Hand-over after the visit to the copier customer

They build office printers and copiers and need a stepper motor for the paper path, complete with its pinion and a plug-in connector. Volume is 100,000 a year. They want it below 8 euros ex works.

**Motion.** Their firmware counts 200 steps a turn, with no feedback. They need 0.8 N m holding torque at full current, and 0.4 N m when the paper stands still. Life is 5,000 running hours at up to 300 turns a minute.

**Driver.** It exists already: unipolar, two phases, regulated to 2 A a winding. The drop across a winding must stay below 4 V cold. The driver can lower its current at rest if we ask for it.

**Mounting.** NEMA 23 face: 38.1 mm pilot, 1.6 mm high, and four M4 screws on a 47.14 mm square. The fitter drives the screws from the gear side and can't reach behind the plate to hold nuts. The shaft lies horizontal.

**Gear.** Their first wheel is module 0.8 with a 20 degree pressure angle. The centre distance and ratio call for 20 teeth on our side. The wheel's band runs from 17.5 to 27.5 mm in front of the mounting face.

**Harness.** A six-way XH plug, 2.5 mm pitch, comes from above, across the shaft. The order is A, tap, A', B, tap, B'. Fitters push and pull it with up to 40 N.

**Room.** At most 60 mm behind the mounting face. The connector may stand up to 10 mm outside the NEMA 23 frame, on one side only. Mass is at most 0.85 kg, because the plate is thin and rings.

**Surroundings.** Indoors, up to 40 °C inside the machine, with some paper dust. The outside of the motor may not pass 80 °C, since cables lie against it. They test insulation at 500 V and want 100 megohm.

# The design

**What the paper path asks**

Two hundred steps a turn is 1.8° a step. The pinion's pitch radius is 20 × 0.8 / 2 = 8 mm. I take 0.97 N m as the most that the motor will give, so the tooth force is 0.97 / 0.008 / cos 20° = 129 N, acting 22.5 mm in front of the mounting face. Life is 5,000 × 60 × 300 = 90 million turns. Heat matters as much as torque, because the motor stands and holds much of the time.

**Which kind of stepper**

A claw-pole motor with a magnet rotor is the cheapest kind. For 200 steps it needs 100 magnet poles, and round a 34 mm rotor each would be π × 34 / 100 = 1.07 mm wide, too fine to magnetise deeply. I choose a hybrid: one axially magnetised ring between two toothed steel cores, with fifty teeth each, turned half a pitch (3.6°) against each other. The stator has eight poles at 45°. That is 6.25 rotor pitches, so neighbouring poles stand a quarter pitch apart, and a quarter of 7.2° is the 1.8° step.

Each pole has six teeth. At the rotor's own pitch their detent pulls would add up. I set them 6.9° apart, 0.3° closer than the rotor's. Six times 0.3° is 1.8°, one whole detent period, so the six ripples largely cancel.

**Length against mass**

The two bells take 11.5 and 8.5 mm, so the 60 mm limit would allow a 40 mm stack. Stator, rotor and copper weigh about 16 g per millimetre, and a stack that long would bring the motor to about 0.85 kg, with no margin. I stop at 35.5 mm: 71 sheets of 0.5 mm. The rotor is 32 mm long, two cores of 14 mm and a 4 mm magnet. The torque then needs a small air gap, and I set 0.08 mm, with the bore honed to 34 mm and the rotor ground to 33.84 mm.

Cores of 13 mm would give 0.88 N m by my estimate, but only 0.78 with a 0.09 mm gap and a loosely packed stack, so the worst motors would miss 0.8. The 2 mm more of core add 2 / 26 to the tooth force and bring those motors to 0.84, for about 32 g and 0.14 V. The magnet can feed them: 1.28 T on its 799 mm² is up to 1.0 mWb, and a core's fifty teeth, 0.82 × 14 mm each at the neck, would need 1.8 T all round to carry that. Even half the gain would give 0.81 N m.

The price settles how the sheets are made. A separate rotor strip would throw away the stator's middle, 908 of 3,181 mm² or 29 % of each square. One progressive die therefore blanks the rotor sheet from the middle of the stator sheet. Half-sheared pegs lock each sheet to the next, and the first sheet of each stack is pierced instead, so that the stacks part.

**Keeping a 0.08 mm gap**

The tie screws can't locate the bells: a 2.7 mm shank in a 3.4 mm hole can shift by 0.35 mm, and the rotor would rub. Each bell instead has a 33.98 mm spigot in the stator bore, turned in one holding with its bearing pocket. The worst offset of a bearing is 0.022 from the spigot, 0.0125 from run-out and 0.015 from the pocket, 0.049 mm in all. That leaves 0.03 mm for the shaft's bending (about 0.011) and the bearings' play (up to 0.007).

Sintered bushes would be cheaper than ball bearings, but their play and wear come out of the same gap. I take two shielded 608 bearings. Their centres are 43.6 mm apart and the pinion's middle overhangs by 26.7 mm, so the front one carries 129 × 70.3 / 43.6 = 208 N. With about 3.3 kN dynamic rating, its life is (3,300 / 208)³, some 4,000 million turns. A wave washer behind the rear bearing, squeezed from 1.25 to 0.7 mm, takes out the end play.

The shaft is 8 mm. Bending at the front bearing is 129 × 26.7 / 50.3 = 68 MPa, where 303 steel bears about 240 in endless reversal and half that under a press fit, and the pinion gives way by about 0.06 mm. A 6 mm shaft would give 0.18 mm and spoil the mesh. The shaft is austenitic stainless steel 303, because a magnetic one would join the two cores and short part of the magnet's flux. The bells are aluminium A380 for the same reason: their spigots end 0.5 and 1 mm from the rotor. Die casting suits the volume and forms the connector's hood in the same shot. Only the seats, spigots, bearing pockets, mounting face, pilot and screw holes are machined, and the surface stays bare.

**Copper, heat and the needle**

Each pole carries two windings of 32 turns, side by side, in 0.4 mm wire. A half phase is 4 × 32 turns of about 104 mm, or 13.3 m, and at 0.137 ohm/m that is 1.82 ohm. The drop at 2 A is 3.64 V, or about 3.75 V with the leads and the wires between coils. Wire of 0.45 mm would run cooler, but the section, 59 % full now, would be 75 % full, and the winding needle needs its 1.8 mm lane.

Two phases make 2 × 2² × 1.82 = 15 W. I estimate that full current without pause brings the case close to 100 °C. So I ask for half current at rest, which cuts the heat to a quarter. The wire is class F.

Moulded liners of PA6-GF30, 0.9 mm thick, enter the slots from both ends and keep the wire off the steel. The rear one also has eight guide posts at the slots' bottoms. The wires from coil to coil run behind these, outside the needle's lanes.

**The plug**

A side-entry header sits on a 1.2 mm FR4 board in the rear bell. When the plug is pushed in, the header's back meets an apron of the rear insulator: 40 N on about 17 × 0.7 mm is 3.4 MPa, little for PA6. But the header stands 0.1 mm off the apron, so the posts and solder joints take the first of the push, and their share must be worked out. A pull loads the two posts that carry the board, 20 N each. They are joined along one side to the insulator's outer cheek, which is only 1 mm thick, so the pull is to be tested. The board's wings have the bell's wall as a stop a few tenths further on.

**Pinion and screws**

The pinion is pressed and sintered, since straight teeth on one level need no cutting. It is hardened, and its 7.965 mm bore is pressed on a 7.99 mm seat. Four M3 × 50 screws clamp the bells and the stack. At 0.5 N m each pulls 0.5 / (0.2 × 0.003) = 830 N, and friction at about 26 mm then carries 0.1 × 4 × 830 × 0.026 = 8.6 N m, against the stator's reaction of 0.97. The flange is tapped M4, so nobody has to hold nuts, and the stack's corners are notched behind it.

Header, bearings, magnet, washer and wire are bought.

**Order of assembly**

1. Lock the stator sheets together, coat the stack and hone its bore.
2. Push in both insulators and wind phase A, then phase B.
3. Solder the header to the board, stake the board on its posts, solder the leads and varnish the coils.
4. Press core, magnet and core on the shaft in a fixture that sets the half pitch. Grind the rotor, then add spacers and bearings.
5. Fit the front bell, slide in the rotor, and close with washer, rear bell and screws on locking compound.
6. Magnetise. Press on the pinion with the shaft's rear end propped through the hole in the rear bell.

**Check against the brief**

- 200 steps a turn: met by the tooth geometry. How exactly the shaft rests on its step is to be tested.
- 0.8 N m: to be tested. I estimate 0.95 N m, and 0.84 from the worst motors, with a 0.09 mm gap and a loosely packed stack. That is cold: the magnet loses about 0.1 % a kelvin, so near 100 °C the worst could give 0.77. Gap and packing then need closer limits.
- 0.4 N m at rest: to be tested. I expect about 0.48 N m at half current, but only 0.48 × 0.84 / 0.95 = 0.42 N m from the worst motors. Hot from a run, these could miss 0.4, and the rest current must then be more than half.
- Life: met for the bearings by calculation; wear of the pinion's teeth is to be tested.
- 300 turns a minute: not shown. The torque left at 1,000 steps a second depends on the driver's supply voltage, which the customer must give.
- Drop below 4 V: expected, at about 3.75 V, but the turns' length is estimated and the wire has its tolerance. The resistance of wound samples must be measured.
- NEMA 23 face, M4 screws and gear band: met, with a 38.1 × 1.6 mm pilot, a 47.14 mm square and teeth from 17.5 to 27.5 mm. The M4 threads are about 4.4 mm long in aluminium, so they won't bear endless refitting.
- Plug: pin order met; the 40 N push and pull are both to be tested.
- Length: met, 55.5 mm. The connector's hood stands 8.6 mm outside the frame: met.
- Mass: met, about 0.78 kg: sheets 0.50, bells 0.09, coils 0.06 and the rest 0.13.
- 80 °C outside: missed on a long print run, when the driver holds full current without pause and the case comes close to 100 °C. At half current I expect about 52 °C, to be tested. Before release a heating test on the customer's plate must set a running current below 2 A, which costs running torque. The driver is only known to lower its current at rest, so the customer must confirm that it can do so in motion, and that the torque left still moves the paper. The model is still rated for 2 A in motion.
- Insulation: to be tested.
- Dust: the bearings are shielded, but the motor is not sealed. To be tested.
- 8 euros: not costed. The shared die, bare castings and sintered pinion serve it.

The gap rests on the spigots' and pockets' fits and on the ground rotor, so all three go on the inspection plan with their run-out.

design.py (build123d, millimetres) builds the pieces and their assembly, and ends with product, the parts list, where each made piece names the folder of its shop programs. Its other words: bodies: what moves as one, the first standing still; joins: how the copies of a body hold; joints: a tree, each at 0 in the pose drawn; flexible: thin and springy; cables: drawn only; order: each copy with the way it comes from, and how far; show: about six seconds of the product at work; set: formed after fitting; part_of: the larger machine; in_place: wound, tied or threaded where it sits; yearly: how many are made in a year; spec: the ratings, loads, sizes and flows of such a product; tolerances: datums, sizes and fits that matter, by piece.

FILE: design.py
"""Two-phase hybrid stepper motor, NEMA 23, 1.8 degrees a step, with a spur pinion and a six-pin header."""
from functools import cache
from math import acos, atan, atan2, cos, degrees, hypot, pi, radians, sin, tan

from build123d import *

# Heights z run along the shaft from the rear face; the header looks toward -y until the motor is laid on its side.
# Rating: 3.75 V and 2 A a half phase, 0.95 N m holding with two phases on. The driver limits the current, and halves it at rest.

# Frame
FRAME, ARM_W, CORNER_R = 56.4, 37.6, 1.4
SHEET_T, STATOR_SHEETS = 0.5, 71
STACK_L = STATOR_SHEETS * SHEET_T
REAR_H, FRONT_H = 11.5, 8.5
FRONT_Z = REAR_H + STACK_L
TIE_X, TIE_Y, TIE_HOLE = 24.3, 14.9, 3.4  # four tie screws
TIE_D, TIE_PITCH, TIE_L, TIE_THREAD, TIE_SHANK = 3, 0.5, 50, 14, 2.7  # M3, tightened to 0.5 N m on thread-locking compound
HEAD_D, HEAD_H, HEAD_R, TIE_POINT = 5.6, 2.4, 1.2, 0.35  # pan head after ISO 14583
LOBES_D, FLUTES_D, FLUTE_R, LOBE_R, DRIVE_DEPTH = 2.8, 2.05, 0.5, 0.23, 1.2  # hexalobular recess ISO 10664 no. 10

# Stator and rotor sheets
SEAM_R, SEAM_DEPTH, SEAM_BLEND, DIE_ROLL = 1.2, 0.6, 0.5, 0.12
POLES, POLE_TEETH, POLE_W = 8, 6, 6
BORE_D, SHOE_R, YOKE_R, MOUTH_W, SLOT_R = 34, 19, 24.8, 1.8, 0.3
ROTOR_TEETH, CORE_SHEETS, AIR_GAP = 50, 28, 0.08  # bore and rotor are ground to this gap
GULLET_D, TOOTH_DEPTH = 1.3, 0.7  # round gaps between the teeth
STATOR_PITCH = 6.9  # degrees; closer than the rotor's teeth, so that the detent torques of a pole's six teeth cancel
PEG_D, PEG_H, PEG_GRIP, ROTOR_PEG_R = 1.5, 0.3, 0.02, 9  # half-shear interlocks
MAGNET_D, MAGNET_BORE, MAGNET_T = 33, 8.5, 4
TOOTH_PITCH = 360 / ROTOR_TEETH
STEP = TOOTH_PITCH / 4
ROTOR_D = BORE_D - 2 * AIR_GAP
CORE_L = CORE_SHEETS * SHEET_T
ROTOR_L = 2 * CORE_L + MAGNET_T
ROTOR_Z = REAR_H + 2  # 1 clear of the rear spigot and 0.5 of the front one

# Bearings 608, preloaded with about 20 N by a wave washer
BEARING_D, BEARING_W, INNER_RING_D, SHIELD_D, BALL_D, BALL_CIRCLE = 22, 7, 12.5, 19, 4, 15
SPACER_D, SPACER_BORE, SPACER_L = 11.5, 8.4, 2.3
WAVE_D, WAVE_BORE, WAVE_T, WAVES = 21.6, 16.8, 0.25, 3
WAVE_FREE, WAVE_FITTED = 1.25, 0.7  # pushed flat, it takes no set and stops the rotor 0.55 short of the rear spigot
REAR_BEARING_Z = ROTOR_Z - SPACER_L - BEARING_W
FRONT_BEARING_Z = ROTOR_Z + ROTOR_L + SPACER_L
WAVE_Z = REAR_BEARING_Z - WAVE_FITTED

# Pinion and shaft
MODULE, PINION_TEETH, PRESSURE_ANGLE, BACKLASH = 0.8, 20, 20, 0.05
SHAFT_D, PINION_Z, PINION_W, BORE_CHAMFER = 8, 73, 10, 0.3
JOURNAL_D, EXTENSION_D = SHAFT_D + 0.005, SHAFT_D - 0.01  # k5 in the bearings; the front one slides up to its seat
PINION_BORE = EXTENSION_D - 0.025  # ground after hardening to a press fit
PINION_TURN = -87
SHAFT_Z, SHAFT_CHAMFER, CENTRE_DEPTH = 2.5, 0.4, 2
KNURL_D, KNURL_GRIP, COLLAR_L, LEAD_L = 8.3, 0.1, 1.5, 0.6  # over the knurl's ground crests
SCORE_Z, SCORE_DEPTH = 71.2, 0.15
SCORE_W = 0.5  # the line behind the pinion is as wide as the narrowest grooving tool
SHAFT_L = PINION_Z + PINION_W - SHAFT_Z
COLLAR_FROM, COLLAR_TO = ROTOR_Z - SHAFT_Z - COLLAR_L, ROTOR_Z - SHAFT_Z + ROTOR_L + COLLAR_L
JOURNAL_TO = FRONT_BEARING_Z + BEARING_W - SHAFT_Z

# End bells
FLANGE_T, FLANGE_R, NOTCH = 4.8, 4, 9.7
MOUNT_PITCH, MOUNT_D, MOUNT_SINK = 47.14, 4, 4.4  # NEMA 23 pattern, in its variant tapped M4
SPOT_D, SPOT_DEPTH = 5.8, 0.15  # cast round each hole, behind the flange
PILOT_D, PILOT_H = 38.1, 1.6  # NEMA 23 pilot
DRAFT, CORE_DRAFT, STOCK, EDGE_R, ROOT_R = 1.5, 3, 0.4, 0.6, 0.8
RECESS_R, RECESS_CORNER, FLOOR_T, FRONT_FLOOR_T = 25.3, 2.4, 2.2, 1.8
SPIGOT_D, SPIGOT_H, SHOULDER = BORE_D - 0.02, 1, 0.4  # centres the bell in the stator
POCKET_D, RELIEF_D, RELIEF_H, SHAFT_HOLE = BEARING_D + 0.01, 16, 0.5, 9  # pocket in the middle of H7
POCKET_RUNOUT = 0.025  # to the spigot, which is turned in the same holding
HEAD_BORE, HEAD_DEPTH, BOSS_D, BOSS_H = 5.8, 2.6, 9.4, 4.4  # sunk screw heads
DISH_D, DISH_DEPTH = 31, 1.5  # cores out the rear hub
FRONT_POCKET = FRONT_BEARING_Z + BEARING_W - FRONT_Z
REAR_POCKET = REAR_H - WAVE_Z
HOOD_Y, HOOD_BLEND, WINDOW_W, WINDOW_DRAFT, LIP_H, LIP_T = 36.5, 2.2, 18.2, 1.5, 3.8, 1.8
HOOD_W = 20.8  # cheeks 1 thick at the rim

# Insulators and coils
LINER_T = 0.9  # as thin as glass-filled nylon fills over this depth
LINER_PLAY, LINER_L, LINER_DRAFT = 0.05, 17.6, 0.6
CAP_T, CAP_R, CHEEK_T, CHEEK_H, CHEEK_R, GUIDE_H = 0.9, 0.7, 1, 5.8, 1.5, 8.5
POST_X, POST_Y, POST_D = 12.8, 23.5, 3  # on the yoke, outside the slots that the needle travels
STUD_D, STUD_HOLE, STAKE_D, STAKE_H = 1.8, 2, 3, 0.6
RIB_X, RIB_Y, RIB_L, RIB_T = 5, 25.7, 3.4, 1
GUIDE_R, GUIDE_L, GUIDE_W, GUIDE_ROOT, SHELF_H = 24, 2.2, 1.4, 0.25, 4.8  # wire guides at the slots' bottoms, beyond the needle's tip
WIRE_D, TURNS, COIL_T = 0.4, 64, 4.6  # 2 x 32 turns a pole fill under 60% of the coil's section; 1.9 ohm a half phase
LINED = LINER_PLAY + LINER_T
COIL_INSET = LINED + LINER_L * tan(radians(LINER_DRAFT))
COIL_R, COIL_W = SHOE_R + COIL_INSET, YOKE_R - SHOE_R - 2 * COIL_INSET
RUN_R = SHOE_R + LINED + 0.6 * WIRE_D
GUIDE_D = MOUTH_W - 2 * (LINER_L + SHELF_H) * tan(radians(LINER_DRAFT))  # where the wires lie

# Board, and side-entry header of the XH series
BOARD_Z, BOARD_T, BOARD_R = 4, 1.2, 0.5
WING_W, WING_IN, WING_OUT, WING_R, WING_PLAY = 30, 21.2, 25.8, 2, 0.8
NOTCH_W, NOTCH_Y, LAND_Y = 1, 22.6, 24.6  # each wire comes through a notch to its land on the open face
PINS, PIN_PITCH, PIN_W, PIN_H, PIN_TIP = 6, 2.5, 0.64, 3.7, 1.1
PIN_ROW, PIN_TAIL, PIN_HOLE = 7.6, 2, 0.95  # the tails are clipped after soldering
HEADER_W, HEADER_H, HEADER_WALL, FOOT_H = 17.4, 6.1, 0.85, 0.25
HEADER_L, SOCKET_L, LEG_L = 7, 5.2, 4.5
KEY_X, KEY_W, LATCH_H, LATCH_L, RIDGE_W, RIDGE_H = 5.9, 1.3, 1, 2, 1.4, 0.1
BOARD_TOP = BOARD_Z + BOARD_T
PIN_Y = HOOD_Y - PIN_ROW
APRON_Y = HOOD_Y - HEADER_L - 0.1

BASE = (Align.CENTER, Align.CENTER, Align.MIN)
TIES = [(sx * TIE_X, sy * TIE_Y) for sx in (-1, 1) for sy in (-1, 1)]
STATOR_PEGS = [(y, x) for x, y in TIES]
PIN_XS = [(i - (PINS - 1) / 2) * PIN_PITCH for i in range(PINS)]
POLE_ANGLES = [i * 360 / POLES for i in range(POLES)]
SLOT_ANGLE = 180 / POLES


def polar(r, angle):
    return r * cos(radians(angle)), r * sin(radians(angle))


POSTS = [(-POST_X, -POST_Y), (POST_X, -POST_Y)]
ROTOR_PEGS = [polar(ROTOR_PEG_R, 72 * i) for i in range(5)]
STATOR_GULLETS = [polar(BORE_D / 2 + TOOTH_DEPTH - GULLET_D / 2, pole + (i - POLE_TEETH / 2) * STATOR_PITCH)
                  for pole in POLE_ANGLES for i in range(1, POLE_TEETH)]
ROTOR_GULLETS = [polar(ROTOR_D / 2 - TOOTH_DEPTH + GULLET_D / 2, i * TOOTH_PITCH) for i in range(ROTOR_TEETH)]


def frame_outline():
    """A square with its corners notched for the mounting screws."""
    with BuildSketch() as outline:
        Rectangle(FRAME, ARM_W)
        Rectangle(ARM_W, FRAME)
        fillet(outline.vertices(), CORNER_R)
    return outline.sketch


def stator_outline():
    """The frame's outline with a shallow seam in the middle of each side."""
    with BuildSketch() as outline:
        add(frame_outline())
        with PolarLocations(FRAME / 2 + SEAM_R - SEAM_DEPTH, 4):
            Circle(SEAM_R, mode=Mode.SUBTRACT)
        fillet([v for v in outline.vertices() if min(abs(v.X), abs(v.Y)) < 2 * SEAM_R], SEAM_BLEND)
    return outline.sketch


def winding_slots(inset=0):
    """The eight slots between yoke, poles and pole shoes, drawn in by inset."""
    with BuildSketch() as slots:
        RegularPolygon(YOKE_R - inset, POLES, major_radius=False, rotation=SLOT_ANGLE)
        Circle(SHOE_R + inset, mode=Mode.SUBTRACT)
        with PolarLocations(FRAME / 4, POLES):
            Rectangle(FRAME / 2, POLE_W + 2 * inset, mode=Mode.SUBTRACT)
        fillet(slots.vertices(), SLOT_R)
    return slots.sketch


def slot_mouths():
    """The openings between the shoes, which the winding needle passes."""
    with BuildSketch() as mouths:
        with PolarLocations(SHOE_R, POLES, SLOT_ANGLE):
            Rectangle(POLE_W, MOUTH_W)
    return mouths.sketch


def interlocked(blank, places):
    """A sheet with half-shears: a pit in the upper face and a peg under the lower, which the die presses into the next sheet."""
    with BuildPart() as sheet:
        add(blank)
        with Locations(*[(x, y, SHEET_T - PEG_H) for x, y in places]):
            Cylinder(PEG_D / 2, PEG_H, align=BASE, mode=Mode.SUBTRACT)
        with Locations(*[(x, y, -PEG_H) for x, y in places]):
            Cylinder((PEG_D + PEG_GRIP) / 2, PEG_H, align=BASE)
    return sheet.part


def pierced(blank, places):
    """The first sheet of a stack has holes for the next one's pegs: it parts from the stack before it, and lies flat."""
    with BuildPart() as sheet:
        add(blank)
        with Locations(*places):
            Hole(PEG_D / 2)
    return sheet.part


@cache
def stator_blank():
    with BuildPart() as sheet:
        extrude(stator_outline(), SHEET_T)
        chamfer(sheet.edges().group_by(Axis.Z)[0], DIE_ROLL)
        with BuildSketch():
            add(winding_slots())
            add(slot_mouths())
            Circle(BORE_D / 2)
            with Locations(*STATOR_GULLETS):
                Circle(GULLET_D / 2)
            with Locations(*TIES):
                Circle(TIE_HOLE / 2)
        extrude(amount=SHEET_T, mode=Mode.SUBTRACT)
    return sheet.part


def make_stator_sheet():
    return interlocked(stator_blank(), STATOR_PEGS)


def make_stator_end_sheet():
    return pierced(stator_blank(), STATOR_PEGS)


@cache
def rotor_blank():
    """It is blanked from the middle of the stator's sheet."""
    with BuildPart() as sheet:
        with BuildSketch():
            Circle(ROTOR_D / 2)
            Circle((KNURL_D - KNURL_GRIP) / 2, mode=Mode.SUBTRACT)
            with Locations(*ROTOR_GULLETS):
                Circle(GULLET_D / 2, mode=Mode.SUBTRACT)
        extrude(amount=SHEET_T)
    return sheet.part


def make_rotor_sheet():
    return interlocked(rotor_blank(), ROTOR_PEGS)


def make_rotor_end_sheet():
    return pierced(rotor_blank(), ROTOR_PEGS)


# Both bells are drawn with the face that bears on the stack at z = 0 and the body above it.
def bell_hub(height):
    """The cast hub, from the spigot's end into the floor."""
    with BuildPart() as hub:
        with BuildSketch(Plane.XY.offset(-SPIGOT_H)):
            Circle(BORE_D / 2 + STOCK)
        extrude(amount=height + SPIGOT_H - FLOOR_T / 2, taper=-CORE_DRAFT)
    return hub.part


def coil_recess(height, floor, wings=False):
    """The room for the end turns between wall and hub, and for the board's wings."""
    with BuildPart() as recess:
        with BuildSketch(Plane.XY.offset(-STOCK)) as rim:
            RegularPolygon(RECESS_R, POLES, major_radius=False, rotation=SLOT_ANGLE)
            if wings:
                Rectangle(WING_W + 2 * WING_PLAY, WING_OUT + WING_PLAY, align=(Align.CENTER, Align.MAX))
            fillet(rim.vertices(), RECESS_CORNER)
        extrude(amount=height - floor + STOCK, taper=CORE_DRAFT)
        add(bell_hub(height), mode=Mode.SUBTRACT)
        fillet(recess.edges().group_by(Axis.Z)[-1], ROOT_R)
    return recess.part


def cored_pocket(depth, top):
    """The bearing pocket as cast, with the relief for the inner ring and the shaft's hole."""
    mouth, floor, relief = -SPIGOT_H, depth - STOCK, depth + RELIEF_H
    slope, r = tan(radians(CORE_DRAFT)), BEARING_D / 2 - STOCK
    with BuildPart() as core:
        with BuildSketch(Plane.XZ):
            Polygon((0, mouth), (r, mouth), (r - (floor - mouth) * slope, floor), (RELIEF_D / 2 + STOCK, floor), (RELIEF_D / 2, relief),
                    (SHAFT_HOLE / 2 + (top - relief) * slope, relief), (SHAFT_HOLE / 2, top), (0, top), align=None)
        revolve()
    return core.part


def seat_cut(depth):
    """What the lathe takes in one holding: seat face, spigot and bearing pocket."""
    clear, run_out = -2 * SPIGOT_H, SHOE_R
    with BuildPart() as cut:
        with BuildSketch(Plane.XZ) as section:
            Polygon((0, clear), (FRAME, clear), (FRAME, 0), (run_out, 0), (run_out, SHOULDER), (SPIGOT_D / 2, SHOULDER),
                    (SPIGOT_D / 2, -SPIGOT_H), (POCKET_D / 2, -SPIGOT_H), (POCKET_D / 2, depth), (0, depth), align=None)
            chamfer([v for v in section.vertices() if abs(v.Y + SPIGOT_H) < 0.01], BORE_CHAMFER)
        revolve()
    return cut.part


@cache
def front_casting():
    with BuildPart() as notch:
        with BuildSketch(Plane.XY.offset(FRONT_H - FLANGE_T)):
            with Locations((FRAME / 2, FRAME / 2)):
                RectangleRounded(2 * NOTCH, 2 * NOTCH, CORNER_R)
        extrude(amount=-FLANGE_T, taper=-CORE_DRAFT)
        fillet(notch.edges().group_by(Axis.Z)[-1], ROOT_R)
    with BuildPart() as bell:
        with BuildSketch(Plane.XY.offset(FRONT_H + STOCK)):
            RectangleRounded(FRAME, FRAME, FLANGE_R)
        extrude(amount=-FRONT_H - 2 * STOCK, taper=DRAFT)
        fillet(bell.edges().group_by(Axis.Z)[-1], EDGE_R + STOCK)
        with PolarLocations(0, 4):
            add(notch.part, mode=Mode.SUBTRACT)
        ears = bell.faces().filter_by(Plane.XY).filter_by_position(Axis.Z, 0, FRONT_H)
        fillet([ear.edges().sort_by_distance((0, 0, 0))[-1] for ear in ears], EDGE_R)
        with BuildSketch(Plane.XY.offset(FRONT_H - FLANGE_T)):
            with GridLocations(MOUNT_PITCH, MOUNT_PITCH, 2, 2):
                Circle(SPOT_D / 2)
        extrude(amount=SPOT_DEPTH, taper=10 * CORE_DRAFT, mode=Mode.SUBTRACT)
        with BuildSketch(Plane.XY.offset(FRONT_H + PILOT_H)):
            Circle(PILOT_D / 2 + STOCK)
        extrude(amount=-PILOT_H, taper=-CORE_DRAFT)
        add(bell_hub(FRONT_H))
        add(coil_recess(FRONT_H, FRONT_FLOOR_T), mode=Mode.SUBTRACT)
        add(cored_pocket(FRONT_POCKET, FRONT_H + PILOT_H), mode=Mode.SUBTRACT)
    return bell.part


def make_front_bell():
    top = FRONT_H + PILOT_H
    with BuildPart() as bell:
        add(front_casting())
        add(seat_cut(FRONT_POCKET), mode=Mode.SUBTRACT)
        with BuildSketch(Plane.XZ):
            Polygon((PILOT_D / 2, FRONT_H), (FRAME, FRONT_H), (FRAME, top), (PILOT_D / 2 - BORE_CHAMFER, top), (PILOT_D / 2, top - BORE_CHAMFER), align=None)
        revolve(mode=Mode.SUBTRACT)
        with Locations(Plane.XY.reverse()):
            with Locations(*TIES):
                CounterSinkHole(TIE_D / 2, TIE_HOLE / 2, counter_sink_angle=90)
        with Locations(Plane.XY.offset(FRONT_H - FLANGE_T + SPOT_DEPTH).reverse()):
            with GridLocations(MOUNT_PITCH, MOUNT_PITCH, 2, 2):
                CounterSinkHole(MOUNT_D / 2, MOUNT_SINK / 2, counter_sink_angle=90)
    return bell.part


@cache
def rear_casting():
    with BuildPart() as window:
        with BuildSketch(Plane.XY.offset(-STOCK)):
            with Locations((0, -HOOD_Y)):
                Rectangle(WINDOW_W, 2 * (HOOD_Y - WING_IN))
        extrude(amount=REAR_H - FLOOR_T + STOCK, taper=WINDOW_DRAFT)
        with BuildSketch(Plane.XY.offset(REAR_H - LIP_H)):
            with Locations((0, -HOOD_Y + LIP_T - FRAME / 2)):
                Rectangle(FRAME, FRAME)
        extrude(amount=LIP_H, taper=-CORE_DRAFT, mode=Mode.SUBTRACT)
        fillet(window.edges().group_by(Axis.Z)[-1], ROOT_R)
    with BuildPart() as boss:
        with BuildSketch(Plane.XY.offset(REAR_H - BOSS_H)):
            Circle(BOSS_D / 2)
        extrude(amount=BOSS_H - FLOOR_T, taper=-CORE_DRAFT)
        with Locations((0, 0, REAR_H - FLOOR_T)):
            Cylinder(BOSS_D / 2 + 2 * ROOT_R, FLOOR_T / 2, align=BASE)
        fillet(boss.edges().filter_by(GeomType.CIRCLE).sort_by(SortBy.RADIUS)[1], ROOT_R)
    with BuildPart() as recess:
        add(coil_recess(REAR_H, FLOOR_T, wings=True))
        with Locations(*TIES):
            add(boss.part, mode=Mode.SUBTRACT)
    with BuildPart() as bell:
        with BuildSketch(Plane.XY.offset(REAR_H)) as outline:
            add(frame_outline())
            with Locations((0, -HOOD_Y / 2)):
                RectangleRounded(HOOD_W, HOOD_Y + EDGE_R, EDGE_R + STOCK / 2)
            fillet([v for v in outline.vertices() if abs(v.X) < HOOD_W / 2 + 0.01 and abs(v.Y + FRAME / 2) < 0.01], HOOD_BLEND)
        extrude(amount=-REAR_H - STOCK, taper=DRAFT)
        fillet(bell.edges().group_by(Axis.Z)[-1], EDGE_R)
        add(bell_hub(REAR_H))
        add(recess.part, mode=Mode.SUBTRACT)
        add(window.part, mode=Mode.SUBTRACT)
        add(cored_pocket(REAR_POCKET, REAR_H - DISH_DEPTH), mode=Mode.SUBTRACT)
        with BuildSketch(Plane.XY.offset(REAR_H - HEAD_DEPTH)):
            with Locations(*TIES):
                Circle(HEAD_BORE / 2)
        extrude(amount=HEAD_DEPTH, taper=-CORE_DRAFT, mode=Mode.SUBTRACT)
        with Locations((0, 0, REAR_H - DISH_DEPTH)):
            Cone(DISH_D / 2 - DISH_DEPTH, DISH_D / 2, DISH_DEPTH, align=BASE, mode=Mode.SUBTRACT)
    return bell.part


def make_rear_bell():
    with BuildPart() as bell:
        add(rear_casting())
        add(seat_cut(REAR_POCKET), mode=Mode.SUBTRACT)
        with Locations(*TIES):
            Hole(TIE_HOLE / 2)
    return bell.part


def shaft_profile():
    """Radius and height: rear journal, knurled collar, front journal, extension."""
    return [(JOURNAL_D / 2, 0), (JOURNAL_D / 2, COLLAR_FROM - LEAD_L), (KNURL_D / 2, COLLAR_FROM), (KNURL_D / 2, COLLAR_TO),
            (JOURNAL_D / 2, COLLAR_TO + LEAD_L), (JOURNAL_D / 2, JOURNAL_TO), (EXTENSION_D / 2, JOURNAL_TO + LEAD_L), (EXTENSION_D / 2, SHAFT_L)]


def make_shaft():
    centre_r = CENTRE_DEPTH * tan(radians(30))
    with BuildPart() as shaft:
        with BuildSketch(Plane.XZ) as section:
            Polygon((0, CENTRE_DEPTH), (centre_r, 0), *shaft_profile(), (centre_r, SHAFT_L), (0, SHAFT_L - CENTRE_DEPTH), align=None)
            chamfer([v for v in section.vertices() if v.X > 2 * centre_r and not 0.01 < v.Y < SHAFT_L - 0.01], SHAFT_CHAMFER)
            with Locations((EXTENSION_D / 2, SCORE_Z - SHAFT_Z)):
                Rectangle(2 * SCORE_DEPTH, SCORE_W, mode=Mode.SUBTRACT)
        revolve()
    return shaft.part

def pinion_outline():
    """Involute flanks from the base circle to the tip, radial below it."""
    pitch_r, pressure = MODULE * PINION_TEETH / 2, radians(PRESSURE_ANGLE)
    base_r, root_r, tip_r = pitch_r * cos(pressure), pitch_r - 1.25 * MODULE, pitch_r + MODULE
    foot = (MODULE * pi / 2 - BACKLASH) / 2 / pitch_r + tan(pressure) - pressure
    rolls = [tan(acos(base_r / tip_r)) * i / 8 for i in range(9)]
    flank = [polar(base_r * hypot(1, roll), degrees(foot - roll + atan(roll))) for roll in rolls]
    with BuildSketch() as tooth:
        with BuildLine():
            Line(polar(root_r - MODULE, degrees(foot)), flank[0])
            Spline(*flank)
            mirror(about=Plane.XZ)
            ThreePointArc(flank[-1], (tip_r, 0), (flank[-1][0], -flank[-1][1]))
            Line(*[polar(root_r - MODULE, side * degrees(foot)) for side in (-1, 1)])
        make_face()
    with BuildSketch() as gear:
        Circle(root_r)
        with PolarLocations(0, PINION_TEETH):
            add(tooth.sketch)
        fillet([v for v in gear.vertices() if abs(Vector(v).length - root_r) < 0.01], 0.3 * MODULE)
    return gear.sketch


def make_pinion():
    with BuildPart() as pinion:
        extrude(pinion_outline(), PINION_W)
        Hole(PINION_BORE / 2)
        chamfer(pinion.edges(Select.NEW).filter_by(GeomType.CIRCLE), BORE_CHAMFER)
    return pinion.part

def slot_plugs(inset):
    """The slots drawn in by inset, narrowing down into the stack."""
    with BuildPart() as plug:
        extrude(winding_slots(inset).faces()[0], LINER_L, dir=(0, 0, -1))
        draft(plug.faces().filter_by(Plane.XY, reverse=True), Plane.XY, -LINER_DRAFT)
    return Part() + [plug.part.rotate(Axis.Z, angle) for angle in POLE_ANGLES]


def insulator(inner_h):
    """Liners of even wall reach down into the slots; caps cover the poles; an outer and an inner cheek keep the end turns."""
    with BuildPart() as part:
        add(slot_plugs(LINER_PLAY))
        add(slot_plugs(LINED), mode=Mode.SUBTRACT)
        extrude(slot_mouths(), LINER_L, dir=(0, 0, -1), taper=-LINER_DRAFT, mode=Mode.SUBTRACT)
        with BuildSketch() as outer_cheek:
            RegularPolygon(YOKE_R - LINED + CHEEK_T, POLES, major_radius=False, rotation=SLOT_ANGLE)
            fillet(outer_cheek.vertices(), CHEEK_R)
            RegularPolygon(YOKE_R - LINED, POLES, major_radius=False, rotation=SLOT_ANGLE, mode=Mode.SUBTRACT)
        extrude(amount=CHEEK_H, taper=LINER_DRAFT)
        with BuildSketch():
            Circle(SHOE_R + LINED)
            Circle(SHOE_R + LINED - CHEEK_T, mode=Mode.SUBTRACT)
            add(slot_mouths(), mode=Mode.SUBTRACT)
        extrude(amount=inner_h, taper=LINER_DRAFT)
        with BuildPart(mode=Mode.PRIVATE) as cap:
            Box(YOKE_R - SHOE_R - LINER_T, POLE_W + 2 * LINED, CAP_T, align=BASE)
            fillet(cap.edges().filter_by(Axis.X).group_by(Axis.Z)[-1], CAP_R)
        with PolarLocations((SHOE_R + YOKE_R) / 2 - LINER_PLAY, POLES):
            add(cap.part)
    return part.part


def make_front_insulator():
    return insulator(CHEEK_H)


def wire_guide():
    """A rib in the slot's bottom that rises as a post; the wires from coil to coil lie behind the post, on the rib's end."""
    with BuildPart() as guide:
        with BuildSketch(Plane(origin=(GUIDE_R, 0, -LINER_L))) as foot:
            Circle(MOUTH_W / 2)
            Rectangle(GUIDE_L, GUIDE_W, align=(Align.MIN, Align.CENTER))
            fillet([v for v in foot.vertices() if 0 < v.X < GUIDE_L / 2], GUIDE_ROOT)
        extrude(amount=LINER_L + SHELF_H, taper=LINER_DRAFT)
        with BuildSketch(Plane(origin=(GUIDE_R, 0, SHELF_H))):
            Circle(GUIDE_D / 2)
        extrude(amount=GUIDE_H - SHELF_H, taper=LINER_DRAFT)
    return guide.part


def make_rear_insulator(staked=True):
    """Guides keep the wires from coil to coil out of the needle's lanes; the leads are laid round the high inner cheeks after winding.
    The board is hot-staked on two posts and propped by two ribs; an apron covers the header's pins and takes the push of the plug."""
    post_h = REAR_H - BOARD_TOP
    with BuildPart() as part:
        add(insulator(GUIDE_H))
        with PolarLocations(0, POLES, SLOT_ANGLE):
            add(wire_guide())
        fillet([e for e in part.edges(Select.NEW) if e.length > LINER_L], GUIDE_ROOT)
        with BuildSketch(Plane.XY.offset(post_h)):
            add(board_outline())
        extrude(amount=GUIDE_H, mode=Mode.SUBTRACT)  # two guides end under the board
        with Locations((0, -APRON_Y, 0)):
            Box(HEADER_W, APRON_Y - YOKE_R + LINER_T / 2, LINER_T, align=(Align.CENTER, Align.MIN, Align.MIN))
        with BuildSketch():
            with Locations(*POSTS):
                Circle(POST_D / 2)
            with Locations((-RIB_X, -RIB_Y), (RIB_X, -RIB_Y)):
                Rectangle(RIB_T, RIB_L)
        extrude(amount=post_h, taper=LINER_DRAFT)
        with Locations(*[(x, y, post_h) for x, y in POSTS]):
            Cylinder(STUD_D / 2, BOARD_T + (0 if staked else STAKE_H * (STAKE_D / STUD_D) ** 2), align=BASE)
            if staked:
                with Locations((0, 0, BOARD_T)):
                    Cylinder(STAKE_D / 2, STAKE_H, align=BASE)
    return part.part


def make_coil():
    """The turns round one pole, drawn as one ring about z; x runs along the stack. Its sides leave the needle a lane as wide as the mouth."""
    length, width, behind_shoe = STACK_L + 2 * CAP_T, POLE_W + 2 * COIL_INSET, -1.5
    with BuildPart() as coil:
        for z in (behind_shoe, COIL_W):
            with BuildSketch(Plane.XY.offset(z)):
                across = (2 * (COIL_R + z) * sin(radians(SLOT_ANGLE)) - MOUTH_W) / cos(radians(SLOT_ANGLE))
                RectangleRounded(length + 2 * COIL_T, across, CAP_R + COIL_T)
        loft()
        with BuildSketch():
            RectangleRounded(length, width, CAP_R)
        extrude(amount=COIL_W, both=True, mode=Mode.SUBTRACT)
        with Locations((0, 0, -COIL_R)):
            Cylinder(COIL_R, 2 * length, rotation=(0, 90, 0), mode=Mode.SUBTRACT)
    return coil.part


def board_outline():
    """The wings take the studs; a pull on the plug lands them on the bell's wall."""
    with BuildSketch() as outline:
        with Locations((0, -(WING_IN + WING_OUT) / 2)):
            RectangleRounded(WING_W, WING_OUT - WING_IN, WING_R)
        with Locations((0, -(LAND_Y + HOOD_Y) / 2)):
            Rectangle(HEADER_W, HOOD_Y - LAND_Y)
        fillet([v for v in outline.vertices() if abs(abs(v.X) - HEADER_W / 2) < 0.01], BOARD_R)
        with Locations(*[(x, -WING_IN) for x in PIN_XS]):
            SlotOverall(2 * (NOTCH_Y - WING_IN), NOTCH_W, rotation=90, mode=Mode.SUBTRACT)
    return outline.sketch


def make_board():
    with BuildPart() as board:
        extrude(board_outline(), BOARD_T)
        with Locations(*[(x, -PIN_Y) for x in PIN_XS]):
            Hole(PIN_HOLE / 2)
        with Locations(*POSTS):
            Hole(STUD_HOLE / 2)
    return board.part


def make_header():
    """The shroud stands on z = 0 with its mouth at y = 0."""
    front = (Align.CENTER, Align.MIN, Align.MIN)
    inside = HEADER_W - 2 * HEADER_WALL
    with BuildPart() as header:
        Box(HEADER_W, HEADER_L, HEADER_H, align=front)
        fillet(header.edges().filter_by(Axis.Y).group_by(Axis.Z)[-1], FOOT_H)
        Box(RIDGE_W, HEADER_L, HEADER_H + RIDGE_H, align=front)
        Box(inside, HEADER_L, FOOT_H, align=front, mode=Mode.SUBTRACT)
        with Locations((0, 0, FOOT_H + HEADER_WALL)):
            Box(inside, SOCKET_L, HEADER_H - FOOT_H - 2 * HEADER_WALL, align=front, mode=Mode.SUBTRACT)
        with Locations((-KEY_X, 0, PIN_H), (KEY_X, 0, PIN_H)):
            Box(KEY_W, SOCKET_L, HEADER_H, align=front, mode=Mode.SUBTRACT)
        with Locations((0, 0, HEADER_H - HEADER_WALL - LATCH_H)):
            Box(HEADER_W, LATCH_L, LATCH_H, align=front, mode=Mode.SUBTRACT)
        with Locations(*[(x, 0, PIN_H - PIN_W / 2) for x in PIN_XS]):
            Box(PIN_W, HEADER_L, PIN_W, align=front, mode=Mode.SUBTRACT)
        with BuildSketch(Plane.YZ.offset(inside / 2), Plane.YZ.offset(-HEADER_W / 2)):
            Polygon((HEADER_L, 0), (HEADER_L + LEG_L, 0), (HEADER_L + LEG_L, HEADER_WALL), (HEADER_L, PIN_H), align=None)
        extrude(amount=HEADER_WALL)
    return header.part


def make_header_pin():
    with BuildPart() as pin:
        with BuildLine(Plane.YZ):
            FilletPolyline((PIN_TIP, PIN_H), (PIN_ROW, PIN_H), (PIN_ROW, -PIN_TAIL), radius=0.8 * PIN_W)
        with BuildSketch(Plane.XZ.offset(-PIN_TIP)):
            with Locations((0, PIN_H)):
                Rectangle(PIN_W, PIN_W)
        sweep()
        chamfer(pin.faces().sort_by(Axis.Y)[0].edges(), PIN_W / 4)
    return pin.part


def ring(outside, bore, height):
    with BuildPart() as part:
        Cylinder(outside / 2, height, align=BASE)
        Hole(bore / 2)
    return part.part


def make_spacer():
    return ring(SPACER_D, SPACER_BORE, SPACER_L)


def make_magnet():
    return ring(MAGNET_D, MAGNET_BORE, MAGNET_T)


def make_inner_ring():
    with BuildPart() as inner:
        add(ring(INNER_RING_D, SHAFT_D, BEARING_W))
        with Locations((0, 0, BEARING_W / 2)):
            Torus(BALL_CIRCLE / 2, BALL_D / 2 + 0.02, mode=Mode.SUBTRACT)
    return inner.part


def make_outer_ring():
    """With its shields, and the row of balls drawn as one ring that runs in the inner ring's race."""
    with BuildPart() as outer:
        add(ring(BEARING_D, INNER_RING_D + 0.4, BEARING_W))
        chamfer(outer.edges().filter_by(GeomType.CIRCLE).group_by(SortBy.RADIUS)[-1], BORE_CHAMFER)
        with Locations((0, 0, 0), (0, 0, BEARING_W)):
            Cylinder(SHIELD_D / 2, 2 * BORE_CHAMFER, mode=Mode.SUBTRACT)
        with Locations((0, 0, BEARING_W / 2)):
            Torus(BALL_CIRCLE / 2, BALL_D / 2)
    return outer.part


def make_wave_washer():
    height = WAVE_FITTED + 0.2  # drawn a little into the outer ring; it stands WAVE_FREE high when free
    rise, steps = (height - WAVE_T) / 2, 12 * WAVES
    with BuildPart() as washer:
        with BuildLine() as crest:
            Spline(*[(*polar((WAVE_D + WAVE_BORE) / 4, 360 * i / steps), height / 2 + rise * cos(radians(360 * WAVES * i / steps)))
                     for i in range(steps)], periodic=True)
        with BuildSketch(Plane.XZ):
            with Locations(((WAVE_D + WAVE_BORE) / 4, height / 2 + rise)):
                Rectangle((WAVE_D - WAVE_BORE) / 2, WAVE_T)
        sweep(binormal=crest.line.moved(Pos(0, 0, 1)).edge())
    return washer.part


def screw_recess():
    with BuildSketch() as recess:
        Circle(LOBES_D / 2)
        with PolarLocations(FLUTES_D / 2 + FLUTE_R, 6):
            Circle(FLUTE_R, mode=Mode.SUBTRACT)
        fillet(recess.vertices(), LOBE_R)
    return recess.sketch


def make_tie_screw():
    """Longer than the standard's M3 lengths; the shank keeps the wire's size and the thread is rolled on its end."""
    with BuildPart() as screw:
        with Locations((0, 0, -TIE_L)):
            Cylinder(TIE_SHANK / 2, TIE_L, align=BASE)
            Cylinder(TIE_D / 2, TIE_THREAD, align=BASE)
        chamfer(screw.edges().group_by(Axis.Z)[0], TIE_POINT)
        Cylinder(HEAD_D / 2, HEAD_H, align=BASE)
        fillet(screw.edges().group_by(Axis.Z)[-1], HEAD_R)
        with BuildSketch(Plane.XY.offset(HEAD_H)):
            add(screw_recess())
        extrude(amount=-DRIVE_DEPTH, mode=Mode.SUBTRACT)
    return screw.part


# The motor lies on its side: the shaft points along +y and the header looks up.
LYING = Pos(0, 0, FRAME / 2) * Rot(-90, 0, 0)
FLIP = Rot(0, 180, 0)
FORWARD, BACK = [0, 1, 0], [0, -1, 0]


def at(z, x=0, y=0, turn=0):
    return LYING * Pos(x, y, z) * Rot(0, 0, turn)


def wire(points):
    """A length of the winding's wire."""
    path = [at(z, x, y).position for x, y, z in points]
    ways = [(b - a).normalized() for a, b in zip([path[0], *path], [*path[1:], path[-1]])]
    return {"d": WIRE_D, "finish": "copper", "through": [["stator", list(point), list(way)] for point, way in zip(path, ways)]}


def lead(start, end, run_z):
    """Laid after winding: from the points of start, round the rear insulator's inner cheeks at run_z, to those of end."""
    first, last = (degrees(atan2(points[-1][1], points[-1][0])) for points in (start, end))
    turn = (last - first + 180) % 360 - 180
    steps = round(abs(turn) / 8) + 2
    return wire([*start, *[(*polar(RUN_R, first + turn * i / steps), run_z) for i in range(1, steps)], *end[::-1]])


def crossover(pole, coil_end, run_z, bend_r):
    """Laid by the needle: from a coil, behind a guide at run_z, over the other phase's coil and behind the next guide, to the next coil."""
    edge_r, over = GUIDE_R * cos(radians(SLOT_ANGLE)) + bend_r, coil_end - WIRE_D / 2
    path = []
    for slot, before, after in ((pole + SLOT_ANGLE, coil_end, over), (pole + 3 * SLOT_ANGLE, over, coil_end)):
        behind = [Vector(*polar(GUIDE_R, slot), run_z) + Vector(polar(bend_r, slot + side * SLOT_ANGLE)) for side in (-1, 0, 1)]
        path += [(*polar(edge_r, slot - SLOT_ANGLE + TOOTH_PITCH), before), *behind, (*polar(edge_r, slot + SLOT_ANGLE - TOOTH_PITCH), after)]
    return wire(path)


def half_winding(phase, half):
    """From a land through the phase's four coils, wound in turn one way and the other, to the next land.
    The pins are A1, tap A, A2, B1, tap B, B2."""
    coil_end, on_board = REAR_H - CAP_T - COIL_T, BOARD_Z - WIRE_D / 2
    run_z = coil_end - WIRE_D * (0.75 + 1.25 * (2 * phase + half))  # one over the other
    start, end = [[(x, -LAND_Y, on_board), (x, -NOTCH_Y, on_board), (x, -WING_IN, run_z)] for x in PIN_XS[3 * phase + half:][:2]]
    poles = [a - 90 for a in POLE_ANGLES[phase::2]]
    cross_z, bend_r = REAR_H - SHELF_H - WIRE_D * (0.5 + 1.1 * phase), GUIDE_D / 2 + WIRE_D * (0.5 + 1.1 * half)  # a pair lies side by side
    first, last = ([(*polar(RUN_R, a), coil_end)] for a in (poles[0] - TOOTH_PITCH, poles[-1] + TOOTH_PITCH))
    return [lead(start, first, run_z), *[crossover(pole, coil_end, cross_z, bend_r) for pole in poles[:-1]], lead(last, end, run_z)]


if __name__ == "__main__":
    stator_sheet, rotor_sheet, rotor_end_sheet = make_stator_sheet(), make_rotor_sheet(), make_rotor_end_sheet()
    coil, spacer = make_coil(), make_spacer()
    cores = [at(ROTOR_Z), at(ROTOR_Z + ROTOR_L, turn=TOOTH_PITCH / 2) * FLIP]
    inner_ring, outer_ring, pin, screw = make_inner_ring(), make_outer_ring(), make_header_pin(), make_tie_screw()
    assembly = Compound(children=[
        at(REAR_H) * FLIP * make_rear_bell(),  # Rear bell-1
        at(FRONT_Z) * make_front_bell(),  # Front bell-1
        at(REAR_H) * make_stator_end_sheet(),  # Stator end sheet-1
        *[at(REAR_H + i * SHEET_T) * stator_sheet for i in range(1, STATOR_SHEETS)],  # Stator sheet
        at(FRONT_Z) * make_front_insulator(),  # Front insulator-1
        at(REAR_H) * FLIP * make_rear_insulator(),  # Rear insulator-1
        *[at(REAR_H + STACK_L / 2, turn=a - 90) * Pos(COIL_R, 0, 0) * Rot(0, 90, 0) * coil for a in POLE_ANGLES],  # Coil
        at(BOARD_Z) * make_board(),  # Board-1
        at(BOARD_TOP, y=-HOOD_Y) * make_header(),  # Header-1
        *[at(BOARD_TOP, x, -HOOD_Y) * pin for x in PIN_XS],  # Header pin
        at(SHAFT_Z) * make_shaft(),  # Shaft-1
        *[core * rotor_end_sheet for core in cores],  # Rotor end sheet
        *[core * Pos(0, 0, i * SHEET_T) * rotor_sheet for core in cores for i in range(1, CORE_SHEETS)],  # Rotor sheet
        at(ROTOR_Z + CORE_L) * make_magnet(),  # Magnet-1
        *[at(z) * spacer for z in (ROTOR_Z - SPACER_L, ROTOR_Z + ROTOR_L)],  # Spacer
        *[at(z) * inner_ring for z in (REAR_BEARING_Z, FRONT_BEARING_Z)],  # Bearing inner ring
        *[at(z) * outer_ring for z in (REAR_BEARING_Z, FRONT_BEARING_Z)],  # Bearing outer ring
        at(WAVE_Z) * make_wave_washer(),  # Wave washer-1
        *[at(HEAD_DEPTH, x, y) * FLIP * screw for x, y in TIES],  # Tie screw
        at(PINION_Z, turn=PINION_TURN) * make_pinion(),  # Pinion-1
    ])

STATOR = ["Stator end sheet-1"] + [f"Stator sheet-{i}" for i in range(1, STATOR_SHEETS)]
CORES = [[f"Rotor end sheet-{core + 1}"] + [f"Rotor sheet-{core * (CORE_SHEETS - 1) + i}" for i in range(1, CORE_SHEETS)] for core in (0, 1)]
COILS = [f"Coil-{i + 1}" for i in range(POLES)]
HEADER_PINS = [f"Header pin-{i + 1}" for i in range(PINS)]
SCREWS = [f"Tie screw-{i + 1}" for i in range(len(TIES))]
HEADER = "shrouded side-entry header, XH series, 6 pins at 2.5 mm, 3 A 250 V"

# The spigots in the stator's honed bore set the bearings in line and the air gap even; the tie screws only clamp
ON_RIM, ON_SPIGOT = [0, (RECESS_R + FRAME / 2) / 2, 0], [SPIGOT_D / 2, 0, -SPIGOT_H / 2]
ON_TOOTH = [*polar(BORE_D / 2, STATOR_PITCH / 2), SHEET_T / 2]
BELL_FITS = {"datums": [ON_RIM, ON_SPIGOT],
             "features": [{"at": ON_SPIGOT, "size": "js6", "ra": 0.8},
                          {"at": [POCKET_D / 2, 0, BEARING_W / 2], "size": "JS7", "position": POCKET_RUNOUT, "ra": 0.8}]}
STATOR_FITS = {"datums": [ON_RIM, ON_TOOTH], "features": [{"at": ON_TOOTH, "size": "H6", "ra": 0.4}]}

product = {
    "name": "Hybrid stepper motor, NEMA 23, with pinion",
    "yearly": 100000,
    "part_of": "printer or copier",
    "pieces": {
        "Rear bell": {"folder": "rear_bell", "material": "aluminium A380", "finish": "aluminium"},
        "Front bell": {"folder": "front_bell", "material": "aluminium A380", "finish": "aluminium",
                       "threads": [{"male": False, "d": TIE_D, "pitch": TIE_PITCH, "from": [x, y, 0], "to": [x, y, FRONT_H]} for x, y in TIES]},
        # The strip comes insulated on both faces; the sheets are ground and coated as stacks, not singly
        "Stator sheet": {"folder": "stator_sheet", "material": "electrical steel M400-50A", "finish": "black paint"},
        "Stator end sheet": {"folder": "stator_end_sheet", "material": "electrical steel M400-50A", "finish": "black paint"},
        "Rotor sheet": {"folder": "rotor_sheet", "material": "electrical steel M400-50A", "finish": "steel"},
        "Rotor end sheet": {"folder": "rotor_end_sheet", "material": "electrical steel M400-50A", "finish": "steel"},
        "Front insulator": {"folder": "front_insulator", "material": "PA6-GF30", "finish": "white plastic"},
        "Rear insulator": {"folder": "rear_insulator", "material": "PA6-GF30", "finish": "white plastic", "set": True},
        # Only the wire is bought: a needle winder lays it on the poles and varnish fixes it; each coil is drawn as one ring
        "Coil": {"bought": f"enamelled copper wire {WIRE_D} mm, class F, 2 x {TURNS // 2} turns wound on the pole, 3.75 V 2 A",
                 "material": "copper", "finish": "copper", "grams": 7.5},
        "Board": {"folder": "board", "material": "FR4", "finish": "#a8973f plastic"},
        "Shaft": {"folder": "shaft", "material": "stainless steel 303", "finish": "stainless steel"},
        "Spacer": {"folder": "spacer", "material": "PA6-GF30", "finish": "grey plastic"},
        "Pinion": {"folder": "pinion", "material": "sintered steel", "finish": "blackened steel"},
        "Header": {"bought": HEADER, "material": "PA6", "finish": "#dcdcc8 plastic"},
        "Header pin": {"bought": HEADER, "material": "brass C260", "finish": "gold"},
        # It is bought unmagnetised, and magnetised in the closed motor; its joins hold from then on
        "Magnet": {"bought": f"neodymium ring magnet N42SH {MAGNET_D} x {MAGNET_BORE} x {MAGNET_T}, axial", "finish": "nickel", "grams": 24},
        "Bearing inner ring": {"bought": "BEARING 608"},
        "Bearing outer ring": {"bought": "BEARING 608"},
        "Wave washer": {"bought": f"wave spring washer for bearing 608, {WAVE_D} x {WAVE_BORE} x {WAVE_T}, {WAVE_FREE} free",
                        "material": "spring steel", "finish": "blackened steel", "flexible": True},
        "Tie screw": {"folder": "tie_screw", "material": "cold-heading steel C10C", "finish": "zinc steel",
                      "threads": [{"male": True, "d": TIE_D, "pitch": TIE_PITCH, "from": [0, 0, -TIE_L], "to": [0, 0, TIE_THREAD - TIE_L]}]},
    },
    "tolerances": {"Front bell": BELL_FITS, "Rear bell": BELL_FITS, "Stator sheet": STATOR_FITS, "Stator end sheet": STATOR_FITS},
    "bodies": {"stator": ["Front bell-1"],
               "rotor": ["Shaft-1", "Pinion-1", "Magnet-1", "Spacer-1", "Spacer-2", "Bearing inner ring-1", "Bearing inner ring-2",
                         *CORES[0], *CORES[1]]},

    "joins": [
        *[[a, b, "crimp"] for stack in (STATOR, *CORES) for a, b in zip(stack, stack[1:])],
        *[[sheet, "Shaft-1", "press"] for core in CORES for sheet in core],
        *[["Magnet-1", core[-1], "magnet"] for core in CORES],
        *[[copy, "Shaft-1", "press"] for copy in ("Pinion-1", "Bearing inner ring-1", "Bearing inner ring-2")],
        *[[coil, insulator, "tie"] for coil in COILS for insulator in ("Front insulator-1", "Rear insulator-1")],
        *[[pin, "Board-1", "solder"] for pin in HEADER_PINS],
        ["Rear insulator-1", "Board-1", "stake"],
        *[[screw, "Front bell-1", "glue"] for screw in SCREWS],  # thread-locking compound
    ],
    "joints": [{"name": "shaft", "type": "hinge", "on": "stator", "moves": "rotor", "at": list(at(FRONT_Z).position), "axis": FORWARD}],
    # Each half winding is one unbroken wire, soldered on a land at both ends; it is drawn in lengths from coil to coil
    "cables": [length for phase in (0, 1) for half in (0, 1) for length in half_winding(phase, half)],

    "order": [
        {"put": [STATOR[0]]},
        *[{"put": [sheet], "from": FORWARD, "travel": 2} for sheet in STATOR[1:]],  # then the stack is painted and its bore honed
        {"put": ["Front insulator-1"], "from": FORWARD, "travel": 20},
        {"put": ["Rear insulator-1"], "from": BACK, "travel": 20},
        {"put": COILS[0::2], "in_place": "wound"},
        {"put": COILS[1::2], "in_place": "wound"},
        {"group": "connector", "steps": [{"put": ["Board-1"]}, {"put": ["Header-1", *HEADER_PINS], "from": FORWARD, "travel": 5}]},
        {"put": ["@connector"], "from": BACK, "travel": 12},
        {"put": ["Front bell-1"], "from": FORWARD, "travel": 10},
        {"group": "rear core", "steps": [{"put": [CORES[0][0]]}, *[{"put": [sheet], "from": FORWARD, "travel": 2} for sheet in CORES[0][1:]]]},
        {"group": "front core", "steps": [{"put": [CORES[1][0]]}, *[{"put": [sheet], "from": BACK, "travel": 2} for sheet in CORES[1][1:]]]},
        {"group": "rotor", "steps": [
            {"put": ["Shaft-1"]},
            {"put": ["@rear core"], "from": BACK, "travel": 30},
            {"put": ["Magnet-1"], "from": FORWARD, "travel": 60},
            {"put": ["@front core"], "from": FORWARD, "travel": 60},  # in a fixture that sets the half pitch; then ground between the shaft's centres
            {"put": ["Spacer-1"], "from": BACK, "travel": 15},
            {"put": ["Spacer-2"], "from": FORWARD, "travel": 40},
            {"put": ["Bearing inner ring-1", "Bearing outer ring-1"], "from": BACK, "travel": 12},
            {"put": ["Bearing inner ring-2", "Bearing outer ring-2"], "from": FORWARD, "travel": 40}]},
        {"put": ["@rotor"], "from": BACK, "travel": 85},
        {"group": "rear end", "steps": [{"put": ["Rear bell-1"]}, {"put": ["Wave washer-1"], "from": FORWARD, "travel": 12}]},  # on a dab of grease
        {"put": ["@rear end"], "from": BACK, "travel": 15},
        {"put": SCREWS, "from": BACK, "travel": 55},
        {"put": ["Pinion-1"], "from": FORWARD, "travel": 12},  # with the shaft propped through the rear bell
    ],
    "show": [*[{"move": {"shaft": i * 25 * STEP}, "seconds": 0.6} for i in (1, 2, 3)],
             {"move": {"shaft": 720}, "seconds": 2.7, "steady": True}, {"move": {"shaft": 360}, "seconds": 1.5}],
    "spec": {"size": [FRAME, PINION_Z + PINION_W, FRAME / 2 + HOOD_Y], "grams": 780, "mates": [["Front bell-1", "NEMA 23"], ["Front bell-1", f"M{MOUNT_D}"]],
             "volts": 3.75, "watts": 15,
             "loads": [{"joint": "shaft", "newton_metres": 0.95}, {"on": "Header-1", "newtons": 40, "way": [0, 0, -1]},
                       {"on": "Pinion-1", "newtons": 129, "way": [1, 0, 0], "at": list(at(PINION_Z + PINION_W / 2).position)}]},
}
